We keep getting asked by flour mills and feed plants for something to take over the sack stacking, because they can't find people for it. I'd like us to build our own palletizing robot arm, complete with its stand and a head for our standard job: 25 kg flour sacks, 560 x 380 x 120 mm, arriving on a flat belt. Some customers will fit heavier grippers later, so rate it for 160 kg including the head, at 3.1 m reach from the turning centre. Sacks must stay level all the way. Pallets stand on the floor between 1.2 and 2.5 m from the centre, stacked to 1.8 m, and it should swing 160° to either side. At full load I want 110°/s for the swing and 250°/s for turning the sack.

The bay is dusty, so IP54. The stand gets 1.7 m square of concrete and M20 floor anchors. Everything together must stay under 2.3 tonnes. Supply is 400 V three-phase, 9.5 kW on average, and air at 6 bar; the control cabinet is a separate job. The tool side has to be ISO 9409-1-125-6-M10. If power fails, neither arm nor sack may drop. If a drive runs away at full speed and load, something mechanical has to stop it, as ISO 10218-1 asks.

Count on 200 a year. It's a mid-priced machine: cost matters, but a mill won't forgive downtime. We have milling, turning, grinding, sheet metal, welding and painting, and the usual suppliers for castings, forgings, gears, springs, rubber, plastics and electronics. Drives we buy in.

---

## What 160 kg at the end of the arm asks

The shoulder sits 290 mm ahead of the waist axis. The lower arm is 1,220 mm, the upper arm 1,350 mm, and the flange stands 205 mm ahead of the wrist pivot. At full reach the payload alone has a moment of 160 × 9.81 × 2.71 = 4,250 N m about the shoulder axis.

Stack height sets the stand. At 2.5 m out, with the upper arm 18° above level, the wrist is 1,401 mm above the shoulder. Flange and head hang 456 mm below it. With the shoulder 1,072 mm above the floor, the cup reaches 2.02 m. Without the 387 mm stand it would reach 1.63 m and miss the 1.8 m stack.

## Keeping motors low and the sack level

| Choice | Taken | Alternative, and why it loses |
|---|---|---|
| Moving the upper arm | Crank and rear link from a motor on the shoulder axis | Motor and reducer at the elbow: 87 kg × 9.81 × 1.22 = 1,040 N m more on the shoulder |
| Levelling | Two rods and an elbow plate | A driven wrist pitch: a fifth motor, brake and cable set at the arm's end |
| Balancing | Spring balancer | Counterweight on a 0.5 m arm: 3,700 / (9.81 × 0.5) = 754 kg, which breaks the mass limit |
| Picking | Suction from above | Fork gripper: its tines can't get under a sack on a flat belt |
| End stops | Crushable aluminium cups | Elastic buffer: 3.3 kJ in 22 mm peaks at 2 × 3,300 / 0.022 = 300 kN and throws the arm back |

Crank and upper-arm tail are both 430 mm long, and the rear link is as long as the lower arm, so crank and tail stay parallel. They must stay 25° clear of line with the lower arm: there the link's lever is down to 430 × sin 25° = 182 mm. This also limits reach, as the check shows.

## Half the shoulder's load goes to a spring

The upper arm's tilt has its own drive, so the payload loads the lower arm's drive only through the elbow: 160 × 9.81 × 1.22 = 1,915 N m with the arm level. With arms, wrist and balancer I estimate 6,900 N m.

The balancer is pinned 220 mm above the shoulder and hangs from the elbow. With the arm level its lever is 220 × 1,220 / 1,240 = 216 mm, so 17 kN gives 3,700 N m. Leaning from upright to level draws it out by 240 mm. Two nested springs, wound opposite ways, fit in a 200 mm barrel and give 7.4 to 17 kN.

| Axis | Asked | Reducer, rated | Motor at 80% efficiency |
|---|---|---|---|
| Waist | About 2,700 kg m² to bring up to speed | 3,136 N m | 40 × 148 × 0.8 = 4,730 N m |
| Shoulder | 3,500 N m held, at about 70° of lean | 4,900 N m | 5,090; 3,880 at top speed |
| Crank | 3,200 N m held | 4,900 N m | 5,090; 3,730 at top speed |
| Flange | Turning the load only | 412 N m | 6.4 × 81 × 0.8 = 415 N m |

At its 7,800 N m peak the waist reaches 130°/s in 2,700 × 2.27 / 7,800 = 0.8 s.

Crank and lower arm turn on one axis, each on its own reducer. A spherical roller bearing between their hubs shares the tilt that the offset balancer causes. I estimate 50 kN on it.

## Pivots that live in flour

Each fork holds two tapered roller bearings on a collared pin: 32013 at the elbow, 32008 at crank, tail and wrist. Shims under the caps set the preload, and lip seals keep dust out. Rods and balancer use sealed spherical roller bearings, which accept small misalignment.

## Cables up the middle of the waist

A hollow waist reducer lets ten leads rise on the turning axis, so its motor stands beside it and drives through 26 and 108 teeth. The leads twist over 630 mm: 180° / 0.63 m = 286° a metre, against a 360° rating. Part of that length hangs in the hollow stand. At the elbow a free loop only bends.

## Stopping a runaway

Six aluminium cups stand just past the limits of shoulder, crank and linkage. The two on short levers are 55 mm across with a 36 mm bore: 1,358 mm² × 130 MPa = 177 kN. The other four are 50 mm across: 946 mm² × 130 MPa = 123 kN. I counted on 145 kN from them; until crushing a sample confirms that, their stroke must be sized on 123, and the load on reducers and castings on 145. At the waist a striker pushes two dogs against cast prongs, and the tube between them folds. I estimate 8.8 kJ taken for 6.9 kJ brought. All are sized for a drive whose power has been cut. Cups, dogs and tube are renewed after a hit.

With an empty head, a full-speed crank stop may put 34 kN m on a reducer that bears 24.5 for a moment. That reducer is then changed, but if it breaks, the brake behind it no longer holds the arm. So the cups that stop the crank at a lever of about 430 mm, one on the turret and two on the lower arm, must be softer and crush further, to keep within 24.5; their wall and height have to be worked out. The one under its heel, at 165 mm, puts only 34 × (177 × 165) / (145 × 430) = 16 kN m on the reducer and must not be softened. One corner of that heel may yield slightly in a hit, so the heel must be thickened there.

## How 200 a year are made

That volume pays for foundry patterns, but not for dies.

| Pieces | Material | Process and what it asks |
|---|---|---|
| Base, turret, arms, link, crank, elbow plate, wrist | Ductile iron | Sand casting, then machining; 2° draft, openings for cores |
| Motor flanges | Cast iron | Casting, turning |
| Stand | S235 | Sawn sections and laser-cut plate, welded; foot seats milled afterwards |
| Pins, trunnions, studs | 42CrMo4 | Turning, grinding |
| Caps, spacers, tool flange | C45 | Turning |
| Pinion, centre wheel | 42CrMo4, quenched and tempered | Turning, hobbing to size |
| Levelling rods | S355 | Tube with milled eyes; bored after welding, to hold the length |
| Balancer barrel; rod; springs | S355; 42CrMo4; spring steel | Honed tube; turned, ground and chromed; coiled |
| Crush cups | Aluminium 1050-H14 | Turning |
| Suction plates, posts, cup | Aluminium 6061-T6 | Laser cutting, sawing, turning |
| Covers, brackets, hanger | S235 | Laser cutting, bending |

Bought: servo motors with brakes and absolute encoders, reducers, bearings, seals, connectors, cables, ejector and valve.

## A head that holds as long as it has air

The cup's mouth is 265 mm across, or 55,200 mm². Lifting 25 kg at 1 g takes 490 N, or 8.9 kPa of vacuum. Swinging asks more: at 130°/s and 3.0 m the sack pulls outwards with 25 × 2.27² × 3.0 = 386 N, and the 0.8 s ramp adds 25 × 2.27 / 0.8 × 3.0 = 213 N across that, 441 N together. With an assumed friction of 0.5 that needs (245 + 441 / 0.5) / 55,200 = 20 kPa, if the foam lip seals. The valve is open without current, and every motor brake closes by spring.

## Assembly and service

1. Weld the stand, mill its seats and bolt it together.
2. Join waist reducer, turret and base. Feed in the harness, then set the robot on the stand.
3. Lower crank and lower arm between the turret's cheeks; insert reducers and motors from outside.
4. Add upper arm, link, wrist, elbow plate and rods.
5. Build the balancer in a press, lock it with two M12 bolts and hang it with the arm upright.
6. Fit wrist drive and head, draw the harness through, grease, and set the zeros with pins.

Shoulder motors come off from outside, but their brakes go with them, so the arms must be slung or propped first. Renewing the harness means lifting the robot.

## Check against the brief

| Target | Verdict |
|---|---|
| 160 kg with head | Missed, and to be tested once the wrist casting is thickened: the drives hold the load, and I estimate 150 MPa in that casting at 1 g, but a full-speed swing at full reach gives 2.27² × 3.0 = 15.5 m/s², or 1.6 g. Of the 150, 55 come from weight and 95 from the 1 g, so it becomes 55 + 95 × 1.6 = 207 MPa. The casting must be thickened for that, by how much has to be worked out; it adds mass at the arm's end |
| 3.1 m reach | Missed: 3,004 mm, as the arms stay 25° short of straight. Upper arm and front rod need about 100 mm more |
| Pallets at 1.2 to 2.5 m, stacked to 1.8 m | Met; 2.02 m at the far edge, and for the lowest sack at 1.2 m the linkage is still 35° open, of the 25° it needs |
| Sacks stay level | Met by the linkage: its rods are as long as their arms, 1,220 and 1,350 mm |
| 160° each way | Met, 180° |
| 110 and 250°/s | Met, 130 and 300°/s: 130 / 6 × 148 = 3,210 rpm of the main motor's 4,000, and 300 / 6 × 81 = 4,050 of the small one's 4,500 |
| 1.7 m square, M20 anchors | Met, 1.48 m, twelve anchors |
| Under 2.3 t | Estimated at 1,955 kg; to be weighed |
| 400 V, 9.5 kW average | Voltage met; power to be tested on a real cycle |
| Air at 6 bar | Met; valve and ejector are chosen for it |
| IP54 | To be tested; cable passages hold sheathed cable only and drain below. The balancer's 4.5 mm breather is open and needs a filter |
| ISO tool flange | Met: six M10 on a 125 mm circle, with an 80 mm pilot |
| 25 kg sacks | To be tested; the 310 mm lip reaches onto the sack's rounded edges |
| Nothing drops without power | To be tested for the arm, missed for the sack: loss of air does release it, and a power cut stops the compressor too. An air receiver behind a non-return valve must feed the ejector until the sack is taken down; its volume has to be worked out |
| Runaway stop | Missed if the drive keeps pushing: its 12,250 N m peak, over 18 mm at a 150 mm lever, adds 1.5 kJ to the 3.3, and the cup takes 4.0. More than 9° past the arm's limit the rear rod meets the motor's flange, so the cup must be taller and stand 230 mm out instead of 150, on a longer chin of the turret. Even with a tenth less force than I reckon, it then crushes over 3,300 / (159,000 − 12,250 / 0.23) = 31 mm, which takes the arm 8° past; the other cups have to be worked out with the drive pushing too. At the waist 7,800 N m over 80 mm at a 272 mm lever adds 2.3 kJ to the 6.9, and the tube takes 8.8, so it must fold further. With the drive cut off, the cup behind the shoulder takes 3,700 × 123 / 145 = 3,140 J at 123 kN, of 3,150 brought, and must be taller; the rest is to be tested, with one cup crushed from each lot of bar |
| Mid price | Not costed; drives, castings and machining have to be priced before release |
| Little downtime | Not shown: the lives of reducers, bearings, springs and harness have to be worked out for a real cycle, and the time that a new harness takes |

Trade-offs I accept:

- The harness loop hangs about 340 mm below the feet, so the robot needs a shipping frame when it is off its stand.
- The springs need shot-peening and presetting, which go to the spring supplier.

None of these changes is in the model that follows. Cups, the turret's chin, crush tube, crank's heel, wrist casting, breather filter, air receiver and the longer upper arm and front rod hold up its release.

design.py (build123d, millimetres) builds the pieces and their assembly, and ends with product, the parts list, where each made piece names the folder of its shop programs. Its other words: bodies: what moves as one, the first standing still; joins: how the copies of a body hold; joints: a tree, each at 0 in the pose drawn; stops: copies that meet at the end of a range; loops: pins that close a linkage; couples: gears, screws, belts and cables; followers: pushed along until they touch; springs: their two ends; cables: drawn only; order: each copy with the way it comes from, and how far; show: about six seconds of the product at work; stands: false if it is held, hung or bolted down; mounted: what a wall, door or bench holds; pushed: stays until it is moved on; yearly: how many are made in a year; spec: the ratings, loads, sizes and flows of such a product; drives: what moves each axis; tools: tool points with their payload; unit: two parts of one bought reducer or screw. Part 1 of 5:

FILE: design.py
import math
from bisect import bisect
from dataclasses import dataclass
from functools import cache

from build123d import *


# ---------------------------------------------------------------- linkage
# Links lie with x along them and z along their pivots; +z is the near side of the robot.
SHOULDER_X, SHOULDER_H = 290, 685          # J2 ahead of J1 and above the feet
LOWER_ARM, UPPER_ARM, CRANK = 1220, 1350, 430
REAR_LEVER, REAR_ANGLE = 385, 152          # lower levelling loop
FRONT_LEVER, FRONT_ANGLE = 355, 36         # upper levelling loop
ANCHOR_H = 220                             # balancer anchor above J2
WRIST_X = 205                              # J4 ahead of the wrist pivot
REAR_ROD_W, FRONT_ROD_W, BALANCER_W = -285, -240, 265   # planes of rods and balancer
WAIST_POSE, LEAN, DROOP = 5, 2.5, 28.5
FLANGE_POSE = 150                          # from mid travel, where the head's hose is unwound
FIXTURE = 8.5                              # holes that hold a wide casting on the machine's plate; plugged where they lead inside
DRAFT, LEAD_IN, PLAY = 2, 1, 0.04          # of castings; of seats; of pilots, off the shaft
SEAT, PRESS = 0.02, 0.08                   # oversize of bearing journals (m6) and of pressed shanks
TIGHT, BLEND = 0.04, 8                     # undersize of P7 bores; radius where a boss meets a cast limb
SHIM_T = 0.5                               # chosen at assembly, from 0.1 to 1, to spring a fork 0.15 open as its bearings' preload
HONING, CHROME = 0.4, 0.03                 # taken from each side of the barrel's bore; laid on its rod
CLOCKING, WRIST_CLOCKING = 10, 6           # dowels of the reducers, twice as long as thick
DIAMOND_LAND, CLOCKING_PLAY = 0.2, 0.08    # a dowel beside a pilot is a diamond pin: its lands, in diameters, and the play of its head
ZERO_PIN = 8                               # pushed through a pair of reamed holes, it sets an axis's zero
GREASE_WAY, PORT_RING, PORT_RECESS = 4, (10, 2), 1.6      # from an inlet into a reducer's output side, and the O-ring where it crosses the joint
MOTOR_CORD, MOTOR_STEP = 2, (2.7, 1.6, 0.4)    # O-ring round a motor's pilot; width, depth and lead-in of its step
RIM_GROOVE = (2.4, 4.2)                    # depth and width, for a cord of 3

# ---------------------------------------------------------------- plinth and riser
PLINTH, CHANNEL_H, CHANNEL_FLANGE, CHANNEL_WALL = 1480, 250, 80, 8
PLINTH_T, PLINTH_WINDOW = 20, 1100         # window
ANCHORS, ANCHOR_WAY = (-500, 0, 500), 45   # a capped way over each floor anchor takes drill and socket
SOLE, SOLE_T, SOLE_WINDOW = 1310, 15, 900
SOLE_BOLT_LINE, SOLE_BOLTS = 620, (80, 450)
RISER, RAIL, RAIL_WALL, RISER_T, RISER_WINDOW = 1100, 80, 5, 25, 560
SOLE_Z = CHANNEL_H + PLINTH_T
RISER_Z = SOLE_Z + SOLE_T + RAIL
FOOT_SEAT, FOOT_SEAT_AT = (350, 3), 275    # diameter and depth; milled flat to 0.1 after welding, in one set-up with the dowels' holes
FEET_Z = RISER_Z + RISER_T - FOOT_SEAT[1]

# ---------------------------------------------------------------- base
DRUM_R, DRUM_H, DRUM_WALL, DRUM_GAP = 348, 200, 18, 10
FOOT, FOOT_R, FOOT_T, FOOT_SPOT = 412, 135, 35, 44
FOOT_BOLT, FOOT_EYE = (255, 350), 328
FOOT_DOWEL, FOOT_DOWEL_AT = 20, 290                     # a round dowel and a diamond pin, which allows 0.1 in their pitch, set the base on the riser
RIB_ANGLE, RIB_T, RIB_H = 26, 24, 178
BASE_SEAT_T, BASE_BOSS_R, PILOT_H = 40, 186, 5
ROOF_T, GUSSET_T, GUSSET_FOOT = 26, 18, 40              # the roof at the wall, and the ribs under it
WAIST_INLET_R, SERVICE_ANGLE = 70, 100
WAIST_ZERO_R, WAIST_ZERO_ANGLE = 248, 68
BOX_X, BOX_W, BOX_H, BOX_WALL = -425, 300, 188, 22
BOX_BACK, BOX_BACK_T = -195, 18                         # a wall shuts the box off from the drum
ENTRY, ENTRY_WINDOW, ENTRY_PITCH, ENTRY_Z, WAY_PITCH = (148, 60, 18), (114, 46), (130, 32), 70, 22      # cable entry frame on that wall, inside the box
PANEL_W, PANEL_H, PANEL_T, PANEL_Z = 290, 168, 6, 98
PANEL_EDGE, PANEL_PITCH = 9, 60                         # screws all round, so close that the gasket stays squeezed between them
GASKET_T, GASKET_SQUEEZE, FOAM_T, FOAM_SQUEEZE = 2, 0.2, 4, 0.35
SOCKET_D, SOCKET_FLANGE, SOCKET_PITCH, SOCKET_AT = 46, 58, 46, (15, -28)                # signals
POWER_FLANGE, POWER_WINDOW, POWER_PITCH, POWER_AT = (140, 44), (112, 36), (130, 32), (45, 36)      # housing size 24 B
POWER_BODY, POWER_HOOD, SOCKET_BACK = (120, 43, 29), 76, 22
BATTERY, BATTERY_AT, AIR_AT = (70, 44, 30), (-72, 22), (85, -40)
EARTH_AT, BOND_AT = ((-72, -52), (-108, -32)), (-85, 35)                                # on the plate, on the box's back wall
BOARD, BOARD_PITCH, BOARD_T, STANDOFF_H = (84, 72), (74, 62), 1.6, 12
BOARD_PLUGS = {"signal": (0, 22), "waist": (4, 5), "shoulder": (-22, 5), "crank": (4, -11), "wrist": (-22, -11), "battery": (30, 0)}

# The harness: each cable's diameter, and its angle round the air hose in the bundle. Each pair shares a column of the entry frame and of the harness clamp.
LANES = {"waist power": (14, -72), "waist encoder": (9, -114), "crank power": (14, -15), "crank encoder": (9, -146),
         "air": (12, None), "wrist power": (10, 180), "valve": (6, 30), "wrist encoder": (9, 146),
         "shoulder power": (14, 70), "shoulder encoder": (9, 114)}
WAYS = {name: (WAY_PITCH * (k // 2 - 2), WAY_PITCH * (k % 2 - 0.5)) for k, name in enumerate(LANES)}      # across, and above the middle

# ---------------------------------------------------------------- the harness's twist
# The harness dips into the hollow plinth, turns up through a clamp on a hanger, and rises on the waist's axis as a round bundle in a sleeve.
TWIST_L, TWIST_TOP, HARNESS_BEND = 630, 150, 60         # straight on the axis; its upper end, in the turret; radius of the turn under the clamp
BUNDLE_D, BRAID = 46, (48, 50)                          # over the cables; the woven sleeve, inside and outside
BUNDLE_CLAMP, BUNDLE_PITCH, BUNDLE_PEG = (62, 86, 30), 66, (6, 4, 30)      # pegs: diameter, length, pitch
HANGER_W, HANGER_T, HANGER_BEND, HANGER_SLANT, HANGER_KNEE = 92, 6, 8, 5, 340
HANGER_TOE, HANGER_SCREW_AT, HANGER_PLAY = 152, (102, 18), 0.4             # the foot's end and screws, from the waist's axis; play of its locating holes

# ---------------------------------------------------------------- waist stop
# A striker under the turret slides two dogs along a track, until the leading one meets a pair of prongs, 2 degrees past either end of the range.
# The tube between the dogs then folds at 110 kN over 80 and takes 8.8 kJ; at full reach, load and speed the robot brings 6.9. Dogs and tube are then renewed.
STOP_ANGLE, STRIKER_R, STRIKER_D, STRIKER_L, STRIKER_SEAT = 140, 272, 45, 120, (2, 75)      # seat: height of its mouth, depth
DOG_X, DOG_W, DOG_H, DOG_T, DOG_TOE, DOG_PLAY = 258, 80, 52, 25, 12, 0.3
CRUSH_D, CRUSH_WALL, CRUSH_L = 45, 3, 120
TRACK_PAD, TRACK_DEPTH, TRACK_SLOT = (212, 338), 8, (132, 20)
PRONG_R, PRONG_L, PRONG_GAP = 224, 65, 51
KEEPER_R, KEEPER_T, KEEPER_SCREWS = 311, 5, (330, (-33, -11, 11, 33))      # it overhangs the dogs' toes; screws: radius and angles
DOG_FACE = CRUSH_L / 2 + DOG_T
DOG_SWING = math.degrees(math.asin((DOG_FACE + STRIKER_D / 2) / STRIKER_R)) + 2
TRACK = (math.hypot(DOG_X - DOG_W / 2, CRUSH_L / 2) - DOG_PLAY, math.hypot(DOG_X + DOG_W / 2 + DOG_TOE, DOG_FACE) + DOG_PLAY)

# ---------------------------------------------------------------- stops of shoulder and crank
# A cup of soft aluminium stands 2 past each of the six limits. It crushes at a nearly steady force, and is renewed after a hit.
# It stops arms, payload and the motor's rotor from full speed before the castings meet. The two on the chin, whose levers are short, are the thicker.
LEAN_RANGE, RISE_RANGE, FOLD = (-45, 90), (-118, 18), 25      # lower arm from upright; upper arm from level; the least angle in their parallelogram
BUFFER, SMALL_BUFFER, BUFFER_H, BUFFER_GAP = 55, 50, 50, 2
BUFFER_BORE, BUFFER_FLOOR, BUFFER_THREAD = 36, 6, (12, 24)
LAND, SMALL_LAND = 100, 80                                    # cast faces that carry or strike a buffer
CHIN_LEVER, CHIN_W, HEEL_LEVER, HEEL_W = 150, -36, 165, 68    # on the turret's chin: under the lower arm, and under a heel on the crank
BACK_LEVER, BACK_W, BACK_EAR = 270, -112, (88, 66, 56)        # on the turret's horn, behind an ear of the lower arm: its length, depth and face
ARM_PAD, ARM_PAD_T = (112, 168), 28                           # two on the lower arm, for the eyes of crank and upper arm

# ---------------------------------------------------------------- waist: hollow cycloidal reducer, size 320C
WAIST_HUB_D, WAIST_FLANGE_D, WAIST_PILOT_D, WAIST_BORE = 340, 440, 380, 138
WAIST_CIRCLE, WAIST_CASE_CIRCLE = 270, 410
WAIST_FLANGE_Z, WAIST_SEAT_Z, WAIST_H = 15, 55, 110
WAIST_RATIO, SLEEVE_TOP, SLEEVE_PILOT, WHEEL_CIRCLE = 35.61, 182, 140, 164
CENTRE_BEARING, CENTRE_Z, CENTRE_BOSS_R = (130, 165, 18), 150, 100      # 61826, in a boss under the turret's deck, just over the wheel; its outer ring floats
TUBE_D, TUBE_BORE, TUBE_COLLAR, TUBE_COLLAR_H, TUBE_SEAL = 110, 96, 118, 8, (110, 130, 12)
SEAL_LIP = (3, 2)                                        # a lip seal's shoulder: its thickness, and its gap to the shaft
# The gears are hobbed to size in quenched and tempered steel, as hardened teeth can't be ground here
# Their flanks bear 430 MPa at the waist's rated torque and 550 at its peak, of 650 allowed.
MODULE, PINION_TEETH, WHEEL_TEETH, BACKLASH = 3, 26, 108, 0.15
WHEEL_T, WHEEL_WEB, WHEEL_RECESS = 30, 12, 280
PINION_L, PINION_FACE, PINION_HUB, PINION_RECESS, PINION_GAP = 97, 38, 62, 46, 5
GEAR_CENTRES, WAIST_MOTOR_ANGLE = MODULE * (PINION_TEETH + WHEEL_TEETH) / 2, -95

# ---------------------------------------------------------------- turret, z = 0 on the waist reducer
TURRET_Z = FEET_Z + DRUM_H + WAIST_SEAT_Z
TURRET_R, TURRET_WALL, DECK_H, WAIST_PILOT_H = 228, 20, 185, 30
PEDESTAL, PEDESTAL_H = 200, 225
AXIS_H = FEET_Z + SHOULDER_H - TURRET_Z
CHEEK_IN, CHEEK_OUT, CHEEK_R, CHEEK_PILOT_H, SHELL_W = 115, 200, 176, 40, 192
SHELL = ((90, 50, 35), (250, 50, 35), (362, 150, 40), (SHOULDER_X, AXIS_H, 166))
CHIN_H, CHIN_X, CHIN_REACH, CABLE_PORT = 258, 380, 500, (305, 190, 64)
LUG_R, LUG_T, LUG_WEB = 48, 40, 34
ZERO_R, ZERO_EAR, ZERO_ANGLES = 188, (14, 35), (145, 70)         # ears on the near and the far cheek: radius and thickness
HARNESS_CLAMP, HARNESS_AT = (30, 138, 46), (110, 205)

# ---------------------------------------------------------------- shoulder: cycloidal reducer, size 500N
RV_D, RV_PILOT, RV_FLANGE_T, RV_BODY, RV_SPIGOT = 325, 284, 25, 92, 8
RV_OUT_D, RV_OUT_W, RV_OUT_L, RV_BORE, RV_RATIO = 240, 95, 135, 60, 159
ADAPTOR_D, ADAPTOR_T, ADAPTOR_H, ADAPTOR_BOSS = 340, 22, 75, 242
ADAPTOR_FLAT, OVERRUN = (95, 36), 9                      # the far flange is turned by this angle, so that the rear rod can come down as far past its limit
HUB_W, RV_CIRCLE, RV_CASE_CIRCLE, RV_INLET_R = RV_OUT_W + PILOT_H, 180, 305, 98
SUPPORT, SUPPORT_SHANK = (55, 100, 31), (50, 65)         # sealed spherical roller bearing 2211
SUPPORT_SEAT = SUPPORT[2] + 1                            # its outer ring floats, as the reducers locate both hubs
HOOD, HOOD_T, HOOD_R, HOOD_GAP, HOOD_PORT = 190, 3, 10, 2, 30


@dataclass(frozen=True)
class Motor:
    frame: int
    pilot: float
    circle: int
    screw: int
    flange_t: int
    shaft: tuple       # diameter, length
    key: tuple         # width, height, length, depth in the shaft
    ends: tuple        # of stator, brake and encoder housing, from the flange face
    cap: int           # across the encoder housing
    plugs: tuple       # threads for power and for the encoder, which differ so that they can't be swapped
    plug_at: tuple     # half their spacing, height


MAIN = Motor(180, 114.3, 200, 12, 18, (35, 79), (10, 8, 63, 5), (200, 262, 327), 174, (32, 17), (42, 295))
SMALL = Motor(130, 110, 145, 8, 12, (22, 55), (6, 6, 40, 3.5), (125, 165, 215), 80, (23, 17), (18, 192))


@dataclass(frozen=True)
class Pivot:
    """A collared pin, tight in an eye, running in two tapered roller bearings in a fork; widths from the middle."""
    bearing: tuple     # bore, outside, width
    seal: tuple
    abutment: int      # bore of the shim and the cap's spigot, clear of the cage
    shank: tuple       # of the pin in the eye: its size, and how much over that
    eye: int
    gap: int
    seat: int          # where the bearings begin
    fork: int
    boss: int          # radius of the fork's bosses
    cap: tuple         # diameter, thickness
    screws: tuple      # count, thread, circle


LINK_PIVOT = Pivot((40, 68, 19), (50, 68, 7), 60, (42, 0.02), 28, 3, 42, 68, 57, (98, 8), (6, 6, 83))           # 32008 X
ELBOW_PIVOT = Pivot((65, 100, 23), (80, 100, 10), 90, (68, 0), 70, 4, 92, 130, 88, (160, 18), (8, 10, 132))    # 32013 X
EYE_R, WRIST_EYE_R, ELBOW_EYE_R, CORE_HOLE = 56, 50, 66, 50
EYE_RELIEF = (74, 50)      # leaves the elbow's pin two lands

# ---------------------------------------------------------------- links: rows of x, y from, y to, z from, z to, corner radius
LOWER_ROWS = ((0, -124, 70, -92, 96, 22), (150, -120, 58, -95, 106, 22), (330, -115, 50, -108, 108, 22), (600, -111, 54, -108, 108, 22),
              (820, -111, 66, -114, 118, 22), (1000, -113, 78, -124, 134, 22), (1110, -103, 82, -125, 137, 22), (1220, -78, 78, -125, 137, 22))
LOWER_WALL, LOWER_PARTING, LOWER_HUB_R, LOWER_HUB_W, LOWER_HUB_T = 14, -25, 149, 20, (28, 46)
SCOOP, LOWER_CORE_HOLE, HUB_PORT = (48, -12, 212), (800, -10), (44, 150)      # port: diameter, angle
HUB_THROAT = (110, -55, 36)                # rounds the way from the hub's room into the arm's: x, y, radius
# Between the cheeks the arm's box runs on as a wedge, as far as the upper arm's swing lets it, and the balancer's cheek is the thicker.
# At 17 kN from the balancer the fork bears 80 MPa, opens 0.1 and tilts its bearing by 3.5 minutes.
WEDGE_X, WEDGE_ANGLES, WEDGE_TIP, WEDGE_WINDOW = 1124, (21.5, 17), 10, (150, 180, 70)      # front and rear; window: from the apex, length, width
NEAR_BOSS_W, WINDOW_R = 140, 25
TRUNNION_FACE = 2 * ELBOW_PIVOT.boss + BLEND      # the near boss is faced right across, so that no rim stands round the trunnion
COVER, COVER_T, COVER_PITCH, COVER_PAD, HAND_HOLE = (140, 106), 3, (116, 82), 4, (110, 76)      # on the far side of each arm
LOWER_COVER, UPPER_COVER, CLAMP_BED = (420, -32), (570, 58), 7                                  # a cable clamp stands on the wall behind each
UPPER_ROWS = ((-430, -42, 42, -24, 24, 10), (-310, -42, 106, -25, 25, 10), (-180, -26, 154, -50, 50, 16), (-70, -28, 156, -65, 65, 18),
              (230, -30, 149, -66, 66, 18), (480, -24, 141, -63, 63, 18), (700, -20, 126, -59, 59, 18), (950, -36, 92, -56, 56, 18),
              (1150, -50, 56, -58, 58, 16), (1270, -52, 50, -63, 63, 14), (1350, -48, 48, -63, 63, 14))
UPPER_WALL, UPPER_ROOM, UPPER_SLOT_X = 12, (-285, 1230), 1275
UPPER_CORE_HOLE, CABLE_EXIT, UPPER_WINDOW = (414, 72), (690, 62, 120, 46), (160, 100, 64)
UPPER_PORT, MOTOR_WINDOW = (458, 14), (1128, 70, 88)      # the far side's core hole; a window in the top clears the wrist's encoder: x, length, width
BRACKET_H, BRACKET_T, BRACKET_LEGS, BRACKET_SET = 205, 6, (38, 54), 73      # holds a cable clamp outside plate and rods: foot and flange; so far from its port
LINK_ROWS = ((0, -46, 48, -63, 63, 14), (100, -14, 122, -63, 63, 14), (200, 24, 160, -50, 50, 14), (330, 38, 177, -39, 39, 14),
             (650, 38, 186, -38, 38, 14), (950, 38, 188, -40, 40, 14), (1050, 14, 162, -56, 56, 14), (1130, -22, 116, -63, 63, 14),
             (1220, -46, 48, -63, 63, 14))
LINK_WALL, LINK_SLOT, LINK_CORE_HOLES = 10, 165, ((450, 110), (770, 112))
CRANK_ROWS = ((60, -96, 72, 42, 92, 12), (150, -66, 60, 38, 90, 12), (220, -36, 54, 21, 71, 12), (290, -38, 50, -22, 30, 12),
              (360, -41, 45, -25, 25, 12), (430, -42, 42, -24, 24, 12))
CRANK_HUB_R, CRANK_HUB_W, HEEL_T, CRANK_POCKET = 135, 26, 50, (44, 122, 20)      # pocket: from, to, deep
PLATE_W, PLATE_T, PLATE_HUB, PLATE_HUB_R = -181, 30, (-162, -239), 68
PLATE_BEARING, PLATE_SEAL, PLATE_SEAT = (50, 90, 55), (60, 75, 8), 174      # matched pair of 32210, back to back, over its cones
PLATE_CUPS, PLATE_ABUTMENT, PLATE_NIP = 43.5, 85, 0.2                       # over its cups; bore beside them; the cap stands so far off the hub, on sealant, and clamps them
PLATE_INSET = (PLATE_BEARING[2] - PLATE_CUPS) / 2
PLATE_CAP, PLATE_DOME = (126, 8), (12, 18)                                  # dome: inside, outside
CLAMP, CLAMP_AT = (64, 34, 40), (1047, 30)

# ---------------------------------------------------------------- rod and balancer eyes: sealed spherical roller bearing 2206
ROD_BEARING, CIRCLIP = (30, 62, 25), (65, 2, 2.15)
STUD_PILOT, STUD_SEAT, LUG_CORE, STUD_FLANGE, STUD_COLLAR = 50, 32, 44, (84, 12), (38, 17.5)
STUD_REACH = STUD_FLANGE[1] + STUD_COLLAR[1] + ROD_BEARING[2] / 2     # lug face to the middle of the eye
ROD_EYE_R, ROD_EYE_T, ROD_NECK, ROD_TONGUE, ROD_LIP = 43, 40, 80, 20, 55
ROD_W, ROD_WALL = 60, 4
GUARD, GUARD_GAP = (76, 14), 0.3           # the end washer stands this near the eye, and lets a rod roll half a degree

# ---------------------------------------------------------------- balancer
BARREL_D, BARREL_WALL, BARREL_L, BARREL_DROP = 200, 8, 758, 60
LID_T, LID_SPIGOT, HEAD_SPIGOT = 10, 20, 30
BAL_LUG_R, BAL_EYE_R, BAL_EYE_L, BAL_EYE_W = 57, 41, 110, 56
BAL_ROD_D, BAL_ROD_L, BAL_FLATS = 32, 830, (27, 20, 74)      # spanner flats: across, length, and their middle from the eye's end
BAL_THREAD, BAL_THREAD_L, BAL_RELIEF, BAL_SOCKET = 24, 54, (25, 4), 36      # M24x2 at each end, under a jam nut, at 20 to 44 MPa; the piston is relieved for its run-out
JAM_NUT, NUT_RECESS = (36, 12), (56, 15)
PISTON_T, PISTON_HUB, GUIDE_BAND = 25, (60, 55), (181.5, 15, 1.55)
BUSH_D, BUSH_L, BUSH_FLANGE, SPRING_STEP, WIPER = 40, 50, (50, 5), (92, 10), (32, 42, 7)
GUIDE_D, GUIDE_WALL, GUIDE_L, GUIDE_SEAT = 90, 6, 360, (80, 20)
INNER_SEAT = (136, 8)                      # a step on base and piston, which carries the inner spring and centres the outer one
# A tube guides the inner spring; the two are wound opposite ways, and greased. Their ends are closed and ground square; they are shot-peened and preset.
# Together they give 7.4 to 17 kN, at a shear of 295 to 665 MPa.
SPRINGS = {"outer": (178, 20, 16, 870, "right"), "inner": (122, 14, 23, 840, "left")}      # outside, wire, active coils, free length, hand
JACK_R = 78

# ---------------------------------------------------------------- wrist: cycloidal reducer, size 42N, inside
# With the rated load at 1 g fore and aft, at the top of the range, the casting's blends bear 150 MPa, and swing by 95 each way.
RING_R, RING_Y, RING_T, WRIST_WEB = 93, -125, 35, 50
HORN_ROWS = ((-110, 106, 270, -130, -92, 10), (-50, 94, 279, -134, -96, 10), (30, 90, 296, -150, -118, 10),
             (120, 170, 312, -176, -144, 10), (209, 252, 322, -194, -162, 10))
TONGUE, CLAMP_BOSS = ((0, 0, 44), (42, -96, 24), (106, -106, 14), (106, -30, 14)), (58, -84, 16, 66)
STRUT = {-12: (38, 100, -110, -48), -118: (118, 160, -110, -14)}     # from tongue to horn; z: x from, x to, y from, y to
WRIST_DECK = ((0, 0, RING_R), (-156, -12, 20), (-84, -118, 24), (52, -118, 24))      # the ring runs on under tongue, strut and horn, which stand clear of the motor
J4_D, J4_PILOT, J4_FLANGE_T, J4_OUT_D, J4_OUT_L, J4_BORE, J4_RATIO = 159, 130, 45, 110, 53, 26, 81
J4_CIRCLE, J4_INLET_R, J4_ZERO_ANGLE = 58, 42, -30
SPACER_D, SPACER_H, SPACER_PILOT, MOTOR_ROOM = 166, 34, 12, 80
FLANGE_D, FLANGE_T, FLANGE_PILOT, FLANGE_CIRCLE = 160, 32, (80, 6), 125      # ISO 9409-1-125-6-M10

# ---------------------------------------------------------------- suction head, z = 0 on the tool flange
TOP_PLATE, MID_PLATE = (200, 190, 15), (268, 190, 8)
CENTRING = (76, 66, 5, 10)                 # ring: seat in the top plate, bore, length in the flange and in the plate
POST_D, POST_L, POST_PITCH = 22, 74, 144   # hexagon posts, screwed together on studs
POST_STUD, CUP_STUD = 40, 13.5             # a stud's length, and how far it goes into the cup
CUP_D, CUP_H, CUP_MOUTH, CUP_ROOM = 325, 50, (265, 10), (232, 24)
CUP_PORT, CUP_PORT_CORE, CUP_PORT_PITCH = 41.91, 39.5, 2.309      # G1 1/4, ISO 228, for the hose tail
SUCTION_HOSE, BARB_ROOT, BARB_D, BARB_L, HOSE_CLIP = (40, 50), 40.6, 42, 25, (12, 0.8)      # a clip, so wide and thick, squeezes each end onto its barbs
TAIL_HEX, TAIL_THREAD_L, TAIL_BORE = (50, 9), 16, 33
LIP_D, LIP_T, LIP_SQUEEZE, GRID_T = 310, 25, 0.3, 2
HOSE_PORT = (114, 34, 26)                  # x, y, diameter
EJECTOR, VALVE, VALVE_X = (104, 62), (30, 84, 78), -118
SACK = (560, 380, 120)

PITCH = {3: 0.5, 4: 0.7, 5: 0.8, 6: 1, 8: 1.25, 10: 1.5, 12: 1.75, 16: 2, 20: 2.5, 24: 2}      # M24 is fine
CLEAR = {3: 3.4, 4: 4.5, 5: 5.5, 6: 6.6, 8: 9, 10: 11, 12: 13.5, 16: 17.5, 20: 22}
HEAD = {3: (5.5, 2.5), 4: (7, 3), 5: (8.5, 4), 6: (10, 5), 8: (13, 6), 10: (16, 8), 12: (18, 10), 16: (24, 14), 20: (30, 17)}
UP = (Align.CENTER, Align.CENTER, Align.MIN)
FLIP = Rot(180, 0, 0)


# ================================================================ sketches and features

def polar(length, angle):
    return Vector(length, 0).rotate(Axis.Z, angle)


def contour(*points):
    """A closed outline. A third number breaks that corner: a chamfer if positive, a radius if negative."""
    corners, edges = [], []
    for k, point in enumerate(points):
        here, size = Vector(*point[:2]), point[2] if len(point) > 2 else 0
        back, on = ((Vector(*points[(k + step) % len(points)][:2]) - here).normalized() for step in (-1, 1))
        half = math.radians(back.get_angle(on)) / 2
        leg = size if size >= 0 else -size / math.tan(half)
        corners.append((here + back * leg, here + on * leg, here + (back + on).normalized() * -size * (1 / math.sin(half) - 1), size))
    for (start, end, middle, size), following in zip(corners, corners[1:] + corners[:1]):
        if size:
            edges.append(Edge.make_line(start, end) if size > 0 else Edge.make_three_point_arc(start, middle, end))
        edges.append(Edge.make_line(end, following[0]))
    return Wire(edges)


def half_section(*points):
    """The half section of a turned shape about z, from points of radius and height."""
    return Plane.XZ * Face(contour(*points))


def belt(*circles, inset=0):
    """The outline that wraps the circles (x, y, r), taken anticlockwise."""
    circles = [(Vector(x, y), r - inset) for x, y, r in circles]
    pairs = list(zip(circles, circles[1:] + circles[:1]))
    out = [math.degrees(math.atan2((b - a).Y, (b - a).X) - math.acos((ra - rb) / (b - a).length)) for (a, ra), (b, rb) in pairs]
    edges = []
    for k, ((a, ra), (b, rb)) in enumerate(pairs):
        wrap = (out[k] - out[k - 1]) % 360
        edges.append(Edge.make_three_point_arc(*(a + polar(ra, out[k - 1] + wrap * t) for t in (0, 0.5, 1))))
        edges.append(Edge.make_line(a + polar(ra, out[k]), b + polar(rb, out[k])))
    return Face(Wire(edges))


def row_at(rows, x):
    """The row at x, on curves that pass through the given rows and never overshoot them."""
    rates = [[(v - u) / (b[0] - a[0]) for u, v in zip(a, b)] for a, b in zip(rows, rows[1:])]
    slopes = [rates[0], *([2 * p * q / (p + q) if p * q > 0 else 0 for p, q in zip(a, b)] for a, b in zip(rates, rates[1:])), rates[-1]]
    k = min(max(bisect([r[0] for r in rows], x) - 1, 0), len(rows) - 2)
    h = rows[k + 1][0] - rows[k][0]
    t = (x - rows[k][0]) / h
    return [(1 + 2 * t) * (1 - t) ** 2 * a + t * (1 - t) ** 2 * h * p + t * t * (3 - 2 * t) * b + t * t * (t - 1) * h * q
            for a, b, p, q in zip(rows[k], rows[k + 1], slopes[k], slopes[k + 1])]


def sections(rows, wall=0, span=None, parting=0, half=None):
    """Evenly spaced sections of a cast limb, drafted from the parting; with a wall, of the room inside, half wide at most."""
    start, end = span or (rows[0][0], rows[-1][0])
    count, lean, faces = 36, math.tan(math.radians(DRAFT)), []
    for k in range(count + 1):
        x, y0, y1, z0, z1, r = row_at(rows, start + (end - start) * k / count)
        y0, y1, z0, z1, r = y0 + wall, y1 - wall, z0 + wall, z1 - wall, max(r - wall, 8)
        if half:
            z0, z1 = max(z0, -half), min(z1, half)
        widest = min(max(parting, z0 + r + 2), z1 - r - 2)
        low, high = (widest - z0) * lean, (z1 - widest) * lean
        faces.append(Plane.YZ.offset(x) * Face(contour((y0 + low, z0, -r), (y1 - low, z0, -r), (y1, widest), (y1 - high, z1, -r), (y0 + high, z1, -r), (y0, widest))))
    return faces


def boss(r, z0, z1, parting=0, edge=4):
    """A round cast boss about z, widest at the parting."""
    lean, widest = math.tan(math.radians(DRAFT)), min(max(parting, z0), z1)
    middle = [(r, widest)] if z0 < widest < z1 else []
    rim = [(r - abs(z - widest) * lean, z, -edge if z != widest else 0) for z in (z0, z1)]
    return Solid.revolve(half_section((0, z0), rim[0], *middle, rim[1], (0, z1)), 360, Axis.Z)


def bore(d, depth, through=False):
    """A seat below z = 0, with a lead-in at its mouth, and at both if it goes through."""
    r = d / 2
    far = [(r, LEAD_IN - depth), (r + LEAD_IN, -depth)] if through else [(r, -depth)]
    return Solid.revolve(half_section((0, 0), (0, -depth), *far[::-1], (r, -LEAD_IN), (r + LEAD_IN, 0)), 360, Axis.Z)


def motor_step(motor, z):
    """The mouth of a motor's seat at this height, from the face inward."""
    r, (wide, deep, lead_in) = motor.pilot / 2, MOTOR_STEP
    return [(r + wide, z), (r + wide, z - deep), (r, z - deep, lead_in)]


@dataclass(frozen=True)
class Holes:
    """A hole pattern; each place has z pointing out of the face."""
    places: list
    d: float
    depth: float
    kind: str = "through"      # through, reamed, dowel, tapped or tapped through
    sink: tuple = ()           # counterbore: diameter, depth; countersink: diameter alone
    way: float = 0             # how deep it is drilled, if it runs on as a passage

    @property
    def drill(self):
        return self.d - PITCH[self.d] if "tapped" in self.kind else self.d

    @property
    def drill_depth(self):
        return self.way or self.depth + {"tapped": 2.5 * PITCH.get(self.d, 0), "dowel": 1}.get(self.kind, 0)

    @property
    def cutter(self):
        r, core, floor = self.d / 2, self.drill / 2, -self.drill_depth
        top = [(0, 1), (r, 1)]
        if self.sink:
            wide = self.sink[0] / 2
            top = [(0, 1), (wide, 1), *([(wide, -self.sink[1]), (r, -self.sink[1])] if len(self.sink) > 1 else [(wide, 0), (r, r - wide)])]
        end = [(r, -self.depth), (0, -self.depth)]
        if self.kind in ("tapped", "dowel"):
            end = [*([(r, -self.depth), (core, -self.depth)] if core < r else []), (core, floor), (0, floor - 0.6 * core)]
        return Solid.revolve(half_section(*top, *end), 360, Axis.Z)

    def seats(self, place=Location(), lift=0):
        return [place * spot * Pos(0, 0, lift) for spot in self.places]

    def threads(self):
        return [{"male": False, "d": self.d, "pitch": PITCH[self.d], "from": tuple(p.position), "to": tuple((p * Pos(0, 0, -self.depth)).position)}
                for p in self.places]


def circle_of(count, d, face=Location(), start=None):
    start = 180 / count if start is None else start
    return [face * Pos(polar(d / 2, start + 360 * k / count)) for k in range(count)]


def grid_of(dx, dy, face=Location()):
    return [face * Pos(sx * dx / 2, sy * dy / 2) for sx, sy in ((1, 1), (-1, 1), (-1, -1), (1, -1))]


def radial(r, angle, z):
    """On the rim of a round piece, looking out."""
    return Rot(0, 0, angle) * Pos(r, 0, z) * Rot(0, 90, 0)


def dowel_hole(face, r, d=CLOCKING, slip=0):
    """For half of a clocking dowel; the piece that slips over it has some room at its end."""
    return Holes([face * Pos(r, 0)], d, d + slip, "dowel")


def top(z):
    return Pos(0, 0, z)


def under(z):
    return Pos(0, 0, z) * FLIP


def cut(shape, *places):
    with Locations(*places or [Location()]):
        add(shape, mode=Mode.SUBTRACT)


def blend(part, shape, radius=BLEND):
    add(shape)
    fillet(part.edges(Select.NEW), radius)


def drill(*patterns):
    for holes in patterns:
        cut(holes.cutter, *holes.places)


def sides(place):
    """The near and the far side of a pivot."""
    return [place, place * FLIP]


def cap_holes(pivot, x):
    count, thread, circle = pivot.screws
    return Holes([p for side in sides(Pos(x, 0)) for p in circle_of(count, circle, side * top(pivot.fork))], thread, 2.5 * thread, "tapped")


def seal_seat(pivot):
    return pivot.seat - pivot.seal[2] - 1


def fork_seats(pivot, x):
    """Each cheek takes its seal, as far as a shoulder, and then its bearing."""
    faces = [side * top(pivot.fork) for side in sides(Pos(x, 0))]
    cut(bore(pivot.bearing[1] - TIGHT, pivot.fork - seal_seat(pivot)), *faces)
    cut(Solid.make_cylinder(pivot.seal[0] / 2 + SEAL_LIP[1], pivot.fork - pivot.eye), *[face * FLIP for face in faces])
    drill(cap_holes(pivot, x))


def fork_gap(pivot, *corners):
    """The gap between a fork's cheeks."""
    with BuildPart() as slot:
        extrude(Face(contour(*corners)), pivot.eye + pivot.gap, both=True)
        fillet(slot.edges().filter_by(Plane.XY), 8)
    return slot.part


def fork_slot(pivot, x0, x1, y0, y1):
    return fork_gap(pivot, (x0, y0, -20), (x1, y0, -20), (x1, y1, -20), (x0, y1, -20))


def stud_holes(*faces):
    return Holes([p for face in faces for p in circle_of(6, (STUD_PILOT + STUD_FLANGE[0]) / 2, face)], 8, 16, "tapped")


def stud_seats(*faces):
    cut(bore(STUD_PILOT, STUD_SEAT), *faces)
    cut(Solid.make_cylinder(LUG_CORE / 2, 90, Plane.XY.offset(-90)), *faces)


def gear_outline(teeth):
    """Involute spur teeth of 20 degrees, with a tooth on +x."""
    pitch = MODULE * teeth / 2
    base, root, tip = pitch * math.cos(math.radians(20)), pitch - 1.25 * MODULE, pitch + MODULE
    involute = lambda r: math.degrees(math.tan(a := math.acos(min(base / r, 1))) - a)
    half = lambda r: math.degrees((math.pi * MODULE / 2 - BACKLASH) / 2 / pitch) + involute(pitch) - involute(r)
    start = max(base, root + 0.3 * MODULE)
    radii, foot = [start + (tip - start) * k / 3 for k in range(4)], half(start) + math.degrees(0.15 * MODULE / root)
    edges = []
    for k in range(teeth):
        a, step = 360 * k / teeth, 360 / teeth
        rise, fall = ([polar(r, a + way * half(r)) for r in radii] for way in (-1, 1))
        edges += [Edge.make_line(polar(root, a - foot), rise[0]), Edge.make_spline(rise), Edge.make_three_point_arc(rise[-1], polar(tip, a), fall[-1]),
                  Edge.make_spline(fall[::-1]), Edge.make_line(fall[0], polar(root, a + foot)),
                  Edge.make_line(polar(root, a + foot), polar(root, a + step - foot))]
    return Face(Wire(edges))


# ================================================================ plinth and riser

QUARTERS = [Rot(0, 0, 90 * k) for k in range(4)]
SOLE_SPOTS = [(q * Pos(x, SOLE_BOLT_LINE)).position for q in QUARTERS for x in (*SOLE_BOLTS, *(-b for b in SOLE_BOLTS), SOLE_BOLT_LINE)]
FOOT_SPOTS = [(q * Pos(*spot)).position for q in QUARTERS for spot in (FOOT_BOLT, FOOT_BOLT[::-1])]
ANCHOR_HOLES = Holes([Pos(x, -CHANNEL_H / 2, CHANNEL_FLANGE / 2) * Rot(90, 0, 0) for x in ANCHORS], CLEAR[20], CHANNEL_WALL)
FLANGE_WAYS = Holes([Pos(x, CHANNEL_H / 2, CHANNEL_FLANGE / 2) * Rot(-90, 0, 0) for x in ANCHORS], ANCHOR_WAY, CHANNEL_WALL)
PLINTH_WAYS = Holes([q * Pos(x, (CHANNEL_FLANGE - PLINTH) / 2, PLINTH_T) for q in QUARTERS for x in ANCHORS], ANCHOR_WAY, PLINTH_T)
FOOT_DOWEL_SPOTS = [q * Pos(FOOT_DOWEL_AT, FOOT_DOWEL_AT) for q in QUARTERS[::2]]
FOOT_SEATS = [q * Pos(FOOT_SEAT_AT, FOOT_SEAT_AT, FEET_Z - RISER_Z) for q in QUARTERS]
RISER_DOWELS = Holes([p * top(FEET_Z - RISER_Z) for p in FOOT_DOWEL_SPOTS], FOOT_DOWEL, FOOT_DOWEL, "reamed")
RISER_DRIFTS = Holes([p * top(RISER_T) for p in FOOT_DOWEL_SPOTS], FIXTURE, RISER_T)      # they vent the pins' seats
PLINTH_HOLES = Holes([Pos(p) * top(PLINTH_T) for p in SOLE_SPOTS], 20, PLINTH_T, "tapped through")
SOLE_HOLES = Holes([Pos(p) * top(SOLE_T) for p in SOLE_SPOTS], CLEAR[20], SOLE_T)
RISER_HOLES = Holes([Pos(p) * top(FEET_Z - RISER_Z) for p in FOOT_SPOTS], 20, FEET_Z - RISER_Z, "tapped through")
RISER_FIXTURE = Holes([q * Pos(SOLE_WINDOW / 2 - 10, 0, RISER_T) for q in QUARTERS], FIXTURE, RISER_T)


def mitres(length, z0, z1):
    """What two 45 degree cuts leave of a frame member whose outside lies at z0."""
    back = z1 - z0
    return half_section((-length / 2, z0), (length / 2, z0), (length / 2 - back, z1), (back - length / 2, z1))


def make_plinth_side():
    with BuildPart() as p:
        with BuildSketch(Plane.YZ):
            Rectangle(CHANNEL_H, CHANNEL_FLANGE, align=(Align.CENTER, Align.MIN))
            with Locations((0, CHANNEL_WALL)):
                Rectangle(CHANNEL_H - 2 * CHANNEL_WALL, CHANNEL_FLANGE, align=(Align.CENTER, Align.MIN), mode=Mode.SUBTRACT)
        extrude(amount=PLINTH / 2, both=True)
        extrude(mitres(PLINTH, 0, CHANNEL_FLANGE), CHANNEL_H, both=True, mode=Mode.INTERSECT)
        drill(ANCHOR_HOLES, FLANGE_WAYS)
    return p.part


def make_plinth_top():
    with BuildPart() as p:
        with BuildSketch():
            RectangleRounded(PLINTH, PLINTH, 5)
            RectangleRounded(PLINTH_WINDOW, PLINTH_WINDOW, 150, mode=Mode.SUBTRACT)
        extrude(amount=PLINTH_T)
        drill(PLINTH_HOLES, PLINTH_WAYS)
    return p.part


def make_sole():
    with BuildPart() as p:
        with BuildSketch():
            RectangleRounded(SOLE, SOLE, 10)
            RectangleRounded(SOLE_WINDOW, SOLE_WINDOW, 50, mode=Mode.SUBTRACT)
        extrude(amount=SOLE_T)
        drill(SOLE_HOLES)
    return p.part


def make_riser_rail():
    with BuildPart() as p:
        with BuildSketch(Plane.YZ):
            RectangleRounded(RAIL, RAIL, 2 * RAIL_WALL)
            RectangleRounded(RAIL - 2 * RAIL_WALL, RAIL - 2 * RAIL_WALL, RAIL_WALL, mode=Mode.SUBTRACT)
        extrude(amount=RISER / 2, both=True)
        extrude(mitres(RISER, -RAIL / 2, RAIL / 2), RAIL, both=True, mode=Mode.INTERSECT)
        drill(RAIL_VENT)
    return p.part


RAIL_VENT = Holes([top(RAIL / 2)], 8, RAIL_WALL)   # lets the air out in welding


def make_riser_top():
    with BuildPart() as p:
        with BuildSketch():
            RectangleRounded(RISER, RISER, 5)
            Circle(RISER_WINDOW / 2, mode=Mode.SUBTRACT)
        extrude(amount=RISER_T)
        cut(Solid.make_cylinder(FOOT_SEAT[0] / 2, FOOT_SEAT[1]), *FOOT_SEATS)
        drill(RISER_HOLES, RISER_DOWELS, RISER_DRIFTS, RISER_FIXTURE)
    return p.part


# ================================================================ base

BOX_FACE = Location(Plane((BOX_X, 0, PANEL_Z), x_dir=(0, -1, 0), z_dir=(-1, 0, 0)))
PANEL_SPOTS = [*((side * (PANEL_W / 2 - PANEL_EDGE), PANEL_PITCH * k) for side in (-1, 1) for k in (-1, 0, 1)),
               *((PANEL_PITCH * k, side * (PANEL_H / 2 - PANEL_EDGE)) for side in (-1, 1) for k in (-1.5, -0.5, 0.5, 1.5))]
FOOT_HOLES = Holes([Pos(p) * top(FOOT_T) for p in FOOT_SPOTS], CLEAR[20], FOOT_T)
EYE_HOLES = Holes([q * Pos(FOOT_EYE, -FOOT_EYE, FOOT_T + 2) for q in QUARTERS], 16, FOOT_T + 2, "tapped through")     # four eyes lift the robot; two are left in
BASE_HOLES = Holes(circle_of(16, WAIST_CIRCLE, under(DRUM_H - BASE_SEAT_T)), CLEAR[16], BASE_SEAT_T)
HANGER_SEAT = under(DRUM_H - BASE_SEAT_T)
HANGER_SPOTS = [Pos(HANGER_SCREW_AT[0], side * HANGER_SCREW_AT[1]) for side in (-1, 1)]
HANGER_HOLES = Holes([HANGER_SEAT * p for p in HANGER_SPOTS], 8, 18, "tapped")
BOX_HOLES = Holes([BOX_FACE * Pos(*p) for p in PANEL_SPOTS], 6, 14, "tapped")
BOND_HOLE = Holes([BOX_FACE * Pos(*BOND_AT, BOX_X - BOX_BACK + BOX_BACK_T)], 6, 10, "tapped")
ENTRY_FACE = BOX_FACE * Pos(0, ENTRY_Z - PANEL_Z, BOX_X - BOX_BACK + BOX_BACK_T)
ENTRY_HOLES = Holes(grid_of(*ENTRY_PITCH, ENTRY_FACE), 5, 12, "tapped")
FOOT_DOWELS = Holes([p * FLIP for p in FOOT_DOWEL_SPOTS], FOOT_DOWEL, FOOT_DOWEL + 2, "reamed")
BASE_DOWEL = dowel_hole(top(DRUM_H), WAIST_CIRCLE / 2)
BASE_ZERO = Holes([Pos(polar(WAIST_ZERO_R, WAIST_ZERO_ANGLE)) * top(DRUM_H)], ZERO_PIN, BASE_SEAT_T, "reamed")
WAIST_INLET = polar(WAIST_INLET_R, SERVICE_ANGLE)
SEAT_PORT = Holes([Pos(WAIST_INLET) * under(DRUM_H - BASE_SEAT_T)], 8, BASE_SEAT_T, "tapped through")
WALL_PORT = Holes([radial(DRUM_R - 3, SERVICE_ANGLE, DRUM_H / 2)], 8, DRUM_WALL + 3, "tapped through")      # a tube leads from this nipple to the seat
TRACK_FLOOR = Rot(0, 0, STOP_ANGLE) * top(DRUM_H)
KEEPER_SPOTS = [Pos(polar(KEEPER_SCREWS[0], angle)) for angle in KEEPER_SCREWS[1]]
KEEPER_HOLES = Holes([TRACK_FLOOR * top(TRACK_DEPTH) * p for p in KEEPER_SPOTS], 6, 14, "tapped")


def track_arc(r, beyond=0):
    """Along the waist stop's track, to so far beyond the faces of the prongs."""
    angle = DOG_SWING + math.degrees(math.asin((DOG_FACE + beyond) / r))
    return Edge.make_three_point_arc(*(polar(r, side * angle) for side in (-1, 0, 1)))


def track_band(r0, r1, beyond=0):
    inner, outer = track_arc(r0, beyond), track_arc(r1, beyond)
    return Face(Wire([outer, Edge.make_line(outer @ 1, inner @ 1), inner, Edge.make_line(inner @ 0, outer @ 0)]))


def track_end(side):
    """The middle of the slot that clears the track's corners at this end, and drains it."""
    return Rot(0, 0, side * DOG_SWING) * Pos(DOG_X + DOG_TOE, side * (DOG_FACE - TRACK_SLOT[1] / 2))


def prongs(stock=0):
    """The pair at each end of the track; the striker passes between them."""
    outer, way, root = TRACK_PAD[1], PRONG_GAP / 2, -ROOF_T
    with BuildPart() as p:
        revolve(half_section((PRONG_R, root), (outer - 1, root), (outer - 3, DOG_H, -4), (STRIKER_R + way + 1, DOG_H, -2), (STRIKER_R + way, TRACK_DEPTH + 1, -3),
                             (STRIKER_R - way, TRACK_DEPTH + 1, -3), (STRIKER_R - way - 1, DOG_H, -2), (PRONG_R + 2, DOG_H, -2)), Axis.Z, 90)
        side = Face(contour((DOG_FACE - 2 * stock, root), (DOG_FACE + PRONG_L, root), (DOG_FACE + PRONG_L - 1, TRACK_DEPTH), (DOG_FACE + DOG_T, DOG_H + 1), (DOG_FACE - stock, DOG_H + 1)))
        extrude(Rot(0, 0, DOG_SWING) * (Plane.YZ * side), DRUM_R, both=True, mode=Mode.INTERSECT)
        mirror(about=Plane.XZ)
    return TRACK_FLOOR * p.part

@cache
def base_skin():
    """Drum, four ribbed feet, the connector box and the waist stop's pad and prongs."""
    lean, tip = math.tan(math.radians(DRAFT)), (FOOT - 8) / math.cos(math.radians(RIB_ANGLE))
    edge = lambda r: polar(r, RIB_ANGLE) + polar(RIB_T / 2 + 2, RIB_ANGLE - 90)
    inner, outer = edge(DRUM_R - 30), edge((FOOT - (RIB_T / 2 + 2) * math.sin(math.radians(RIB_ANGLE))) / math.cos(math.radians(RIB_ANGLE)))
    foot = top(DRUM_GAP) * Face(contour((inner.X, inner.Y), (FOOT, outer.Y, -6), (FOOT, FOOT, -FOOT_R), (outer.Y, FOOT, -6), (inner.Y, inner.X)))
    rib = [top(z) * Face(contour((DRUM_R - 25, -t / 2), (x, -t / 2, -5), (x, t / 2, -5), (DRUM_R - 25, t / 2)))
           for z, x, t in ((FOOT_T, tip, RIB_T), (RIB_H, DRUM_R - 8, RIB_T - 6))]
    with BuildPart() as ribs:
        loft(rib)
    with BuildPart() as feet:
        extrude(foot, FOOT_T + 2 - DRUM_GAP, dir=(0, 0, 1), taper=DRAFT)
        fillet(feet.edges().group_by(Axis.Z)[-1], 3)
        add(mirror(extrude(foot, DRUM_GAP, dir=(0, 0, 1), taper=DRAFT, mode=Mode.PRIVATE), Plane.XY.offset(DRUM_GAP), mode=Mode.PRIVATE))
        with Locations(Rot(0, 0, RIB_ANGLE), Rot(0, 0, 90 - RIB_ANGLE)):
            add(ribs.part)
    with BuildPart() as box:
        with BuildSketch(Plane.XY.offset(DRUM_GAP)):
            with Locations((BOX_X + 40, 0)):
                Rectangle(260, BOX_W + 12)
        extrude(amount=BOX_H - DRUM_GAP, taper=DRAFT)
        fillet(box.edges().group_by(Axis.Z)[-1].filter_by(Axis.X), 8)
        split(bisect_by=Plane.YZ.offset(BOX_X))
    with BuildPart() as p:
        revolve(half_section((0, DRUM_GAP), (DRUM_R, DRUM_GAP), (DRUM_R - (DRUM_H - DRUM_GAP) * lean, DRUM_H - 4, -20),
                             (BASE_BOSS_R + 8, DRUM_H, -10), (BASE_BOSS_R, DRUM_H + PILOT_H), (0, DRUM_H + PILOT_H)), Axis.Z)
        with Locations(*QUARTERS):
            add(feet.part)
        add(box.part)
        extrude(TRACK_FLOOR * top(-ROOF_T) * track_band(*TRACK_PAD, beyond=5), ROOF_T + TRACK_DEPTH, dir=(0, 0, 1), taper=DRAFT)
        add(prongs())
    return p.part


@cache
def base_room():
    """Under the roof, with seven ribs that carry the reducer's seat to the wall; and the box, which is the eighth."""
    inside, seat, seat_r = DRUM_R - DRUM_WALL, DRUM_H - BASE_SEAT_T, BASE_BOSS_R - 20
    wide, high = BOX_W - 2 * BOX_WALL - 12, PANEL_H - 36
    with BuildPart() as gusset:
        extrude(half_section((seat_r, DRUM_H), (seat_r, seat), (inside, GUSSET_FOOT), (DRUM_R, GUSSET_FOOT), (DRUM_R, DRUM_H)), GUSSET_T / 2, both=True)
    with BuildPart() as p:
        revolve(half_section((0, -DRUM_GAP), (inside, -DRUM_GAP), (inside - 7, DRUM_H - 4 - ROOF_T, -14), (seat_r, seat), (0, seat)), Axis.Z)
        cut(gusset.part, *[Rot(0, 0, 45 * k) for k in range(-3, 4)])
        with Locations((BOX_BACK, 0, DRUM_GAP)):
            Box(DRUM_R, wide + 2 * DRUM_WALL, DRUM_H, align=(Align.MAX, Align.CENTER, Align.MIN), mode=Mode.SUBTRACT)
        with BuildSketch(Plane(BOX_FACE).offset(5)):
            RectangleRounded(wide, high, 15)
        extrude(amount=BOX_X - BOX_BACK + BOX_BACK_T - 5)
        with BuildSketch(Plane(ENTRY_FACE).offset(5)):
            RectangleRounded(*ENTRY_WINDOW, 5)
        extrude(amount=-BOX_BACK_T - 10)
    return p.part


def make_base():
    with BuildPart() as p:
        add(base_skin())
        cut(base_room())
        cut(bore(WAIST_HUB_D, PILOT_H), top(DRUM_H + PILOT_H))
        cut(bore(TUBE_COLLAR + 1, TUBE_COLLAR_H), top(DRUM_H))
        cut(Solid.make_cylinder(TUBE_D / 2, DRUM_H))
        cut(Solid.make_cylinder(FOOT_SPOT / 2, 5), *FOOT_HOLES.places)
        with BuildSketch(Plane(TRACK_FLOOR)):
            add(track_band(*TRACK))
            with Locations(track_end(1), track_end(-1)):
                SlotCenterToCenter(*TRACK_SLOT)
        extrude(amount=TRACK_DEPTH, mode=Mode.SUBTRACT)
        drill(FOOT_HOLES, FOOT_DOWELS, EYE_HOLES, BASE_HOLES, BASE_DOWEL, BASE_ZERO, SEAT_PORT, WALL_PORT, BOX_HOLES, BOND_HOLE, ENTRY_HOLES,
              KEEPER_HOLES, HANGER_HOLES)
    return p.part


GRIP_Z = TURRET_Z - FEET_Z + TWIST_TOP - TWIST_L - BUNDLE_CLAMP[2] / 2      # middle of the bundle clamp, from the feet
GRIP_DROP = DRUM_H - BASE_SEAT_T - GRIP_Z
HANGER_L, HANGER_HEEL = GRIP_DROP + BUNDLE_CLAMP[2] / 2, BUNDLE_CLAMP[0] / 2 + HANGER_KNEE * math.tan(math.radians(HANGER_SLANT))


def bundle_spots(pitch, x, z=0):
    """A pair of places across the bundle clamp, looking to the rear."""
    return [Pos(x, side * pitch / 2, z) * Rot(0, -90, 0) for side in (-1, 1)]


HANGER_FOOT_HOLES = [Holes([p * top(HANGER_T) for p in HANGER_SPOTS], CLEAR[8], HANGER_T),
                     Holes([Pos(p.position.X, p.position.Y, HANGER_T) for p in (BASE_HOLES.places[0], BASE_HOLES.places[-1])], HEAD[16][0] + 2 * HANGER_PLAY, HANGER_T)]
HANGER_PEG_HOLES = Holes(bundle_spots(BUNDLE_PEG[2], BUNDLE_CLAMP[0] / 2, GRIP_DROP), BUNDLE_PEG[0] + HANGER_PLAY, HANGER_T)
HANGER_CLAMP_HOLES = Holes(bundle_spots(BUNDLE_PITCH, BUNDLE_CLAMP[0] / 2, GRIP_DROP), 6, HANGER_T, "tapped through")


def make_harness_hanger():
    """z = 0 under the reducer's seat, pointing down the waist's axis. Its foot fits over the heads of two hub screws"""
    t, r, face = HANGER_T, HANGER_BEND, BUNDLE_CLAMP[0] / 2
    heel, knee = (t * math.tan(math.radians(angle) / 2) for angle in (90 - HANGER_SLANT, HANGER_SLANT))
    with BuildPart() as p:
        extrude(half_section((HANGER_TOE, 0), (HANGER_TOE, t), (HANGER_HEEL + heel, t, -r), (face + t, HANGER_KNEE + knee, -r), (face + t, HANGER_L), (face, HANGER_L),
                             (face, HANGER_KNEE, -r - t), (HANGER_HEEL, 0, -r - t)), HANGER_W / 2, both=True)
        drill(*HANGER_FOOT_HOLES, HANGER_PEG_HOLES, HANGER_CLAMP_HOLES)
    return p.part


def make_stop_dog():
    """The crush tube stands on its middle; the toe points away from the waist's axis."""
    x, y, toe = DOG_W / 2, DOG_H / 2, TRACK_DEPTH - 2 * DOG_PLAY
    with BuildPart() as p:
        extrude(Face(contour((-x, -y, 1), (x + DOG_TOE, -y, 1), (x + DOG_TOE, toe - y), (x, toe - y), (x, y, -3), (-x, y, -3))), DOG_T, dir=(0, 0, 1))
    return p.part


CRUSH_VENT = Holes([radial(CRUSH_D / 2, -90, 10 - CRUSH_L / 2)], 8, CRUSH_D)      # lets the air out in welding, and starts the first fold


def make_crush_tube():
    with BuildPart() as p:
        Cylinder(CRUSH_D / 2, CRUSH_L)
        Cylinder(CRUSH_D / 2 - CRUSH_WALL, CRUSH_L, mode=Mode.SUBTRACT)
        drill(CRUSH_VENT)
    return p.part


def make_dog_keeper():
    with BuildPart() as p:
        with BuildSketch():
            add(track_band(KEEPER_R, TRACK_PAD[1] + 1, beyond=-2))
            with Locations(*KEEPER_SPOTS):
                Circle(CLEAR[6] / 2, mode=Mode.SUBTRACT)
        extrude(amount=KEEPER_T)
    return p.part


def make_striker():
    """Of quenched and tempered bar; the crush tube's first fold, at 160 kN, bends it to 500 MPa."""
    with BuildPart() as p:
        Cylinder((STRIKER_D + PRESS) / 2, STRIKER_L, align=UP)
        chamfer(p.edges().filter_by(GeomType.CIRCLE), 2 * LEAD_IN)
    return p.part


SOCKET_HOLES = Holes(grid_of(SOCKET_PITCH, SOCKET_PITCH, Pos(*SOCKET_AT, PANEL_T)) + grid_of(*POWER_PITCH, Pos(*POWER_AT, PANEL_T)), 4, PANEL_T, "tapped through")
BATTERY_HOLES = Holes([Pos(BATTERY_AT[0], BATTERY_AT[1] + y, PANEL_T) for y in (-BATTERY[1] / 2 - 6, BATTERY[1] / 2 + 6)], 4, PANEL_T, "tapped through")
STANDOFF_HOLES = Holes(grid_of(*BOARD_PITCH, Pos(*BATTERY_AT) * FLIP), 3, PANEL_T, "tapped through")
EARTH_HOLES = Holes([Pos(*at) * FLIP for at in EARTH_AT], 6, PANEL_T, "tapped through")


def make_connector_plate():
    with BuildPart() as p:
        with BuildSketch():
            RectangleRounded(PANEL_W, PANEL_H, 8)
            with Locations(*PANEL_SPOTS):
                Circle(CLEAR[6] / 2, mode=Mode.SUBTRACT)
            with Locations(SOCKET_AT):
                Circle(SOCKET_D / 2 + 0.5, mode=Mode.SUBTRACT)
            with Locations(POWER_AT):
                RectangleRounded(*POWER_WINDOW, 2, mode=Mode.SUBTRACT)
            with Locations(AIR_AT):
                Circle(10.5, mode=Mode.SUBTRACT)
            with Locations(BATTERY_AT):
                Circle(5, mode=Mode.SUBTRACT)
        extrude(amount=PANEL_T)
        drill(SOCKET_HOLES, BATTERY_HOLES, STANDOFF_HOLES, EARTH_HOLES)
    return p.part


def make_gasket():
    with BuildPart() as p:
        with BuildSketch():
            RectangleRounded(PANEL_W, PANEL_H, 8)
            RectangleRounded(BOX_W - 2 * BOX_WALL - 12, PANEL_H - 36, 15, mode=Mode.SUBTRACT)
            with Locations(*PANEL_SPOTS):
                Circle(CLEAR[6] / 2, mode=Mode.SUBTRACT)
        extrude(amount=GASKET_T)
    return p.part


def make_entry_gasket():
    """Closed-cell foam, which seals on the wall as cast"""
    with BuildPart() as p:
        with BuildSketch():
            RectangleRounded(*ENTRY[:2], 4)
            RectangleRounded(*ENTRY_WINDOW, 5, mode=Mode.SUBTRACT)
            with GridLocations(*ENTRY_PITCH, 2, 2):
                Circle(CLEAR[5] / 2, mode=Mode.SUBTRACT)
        extrude(amount=FOAM_T)
    return p.part


def make_backup_board():
    with BuildPart() as p:
        with BuildSketch():
            Rectangle(*BOARD)
            with GridLocations(*BOARD_PITCH, 2, 2):
                Circle(1.6, mode=Mode.SUBTRACT)
        extrude(amount=BOARD_T)
    return p.part


# ================================================================ waist drive and turret

TUBE_L = WAIST_SEAT_Z + DECK_H + 4 + BASE_SEAT_T
WAIST_MOTOR = polar(GEAR_CENTRES, WAIST_MOTOR_ANGLE)
WHEEL_HOLES = Holes(circle_of(8, WHEEL_CIRCLE, top(WHEEL_WEB)), CLEAR[8], WHEEL_WEB)
PINION_SEAT, PINION_BORE = MAIN.shaft[0] + SEAT, MAIN.shaft[1] - PINION_GAP + 1
KEYWAY_TO = MAIN.shaft[0] / 2 + MAIN.key[1] - MAIN.key[3] + 0.3
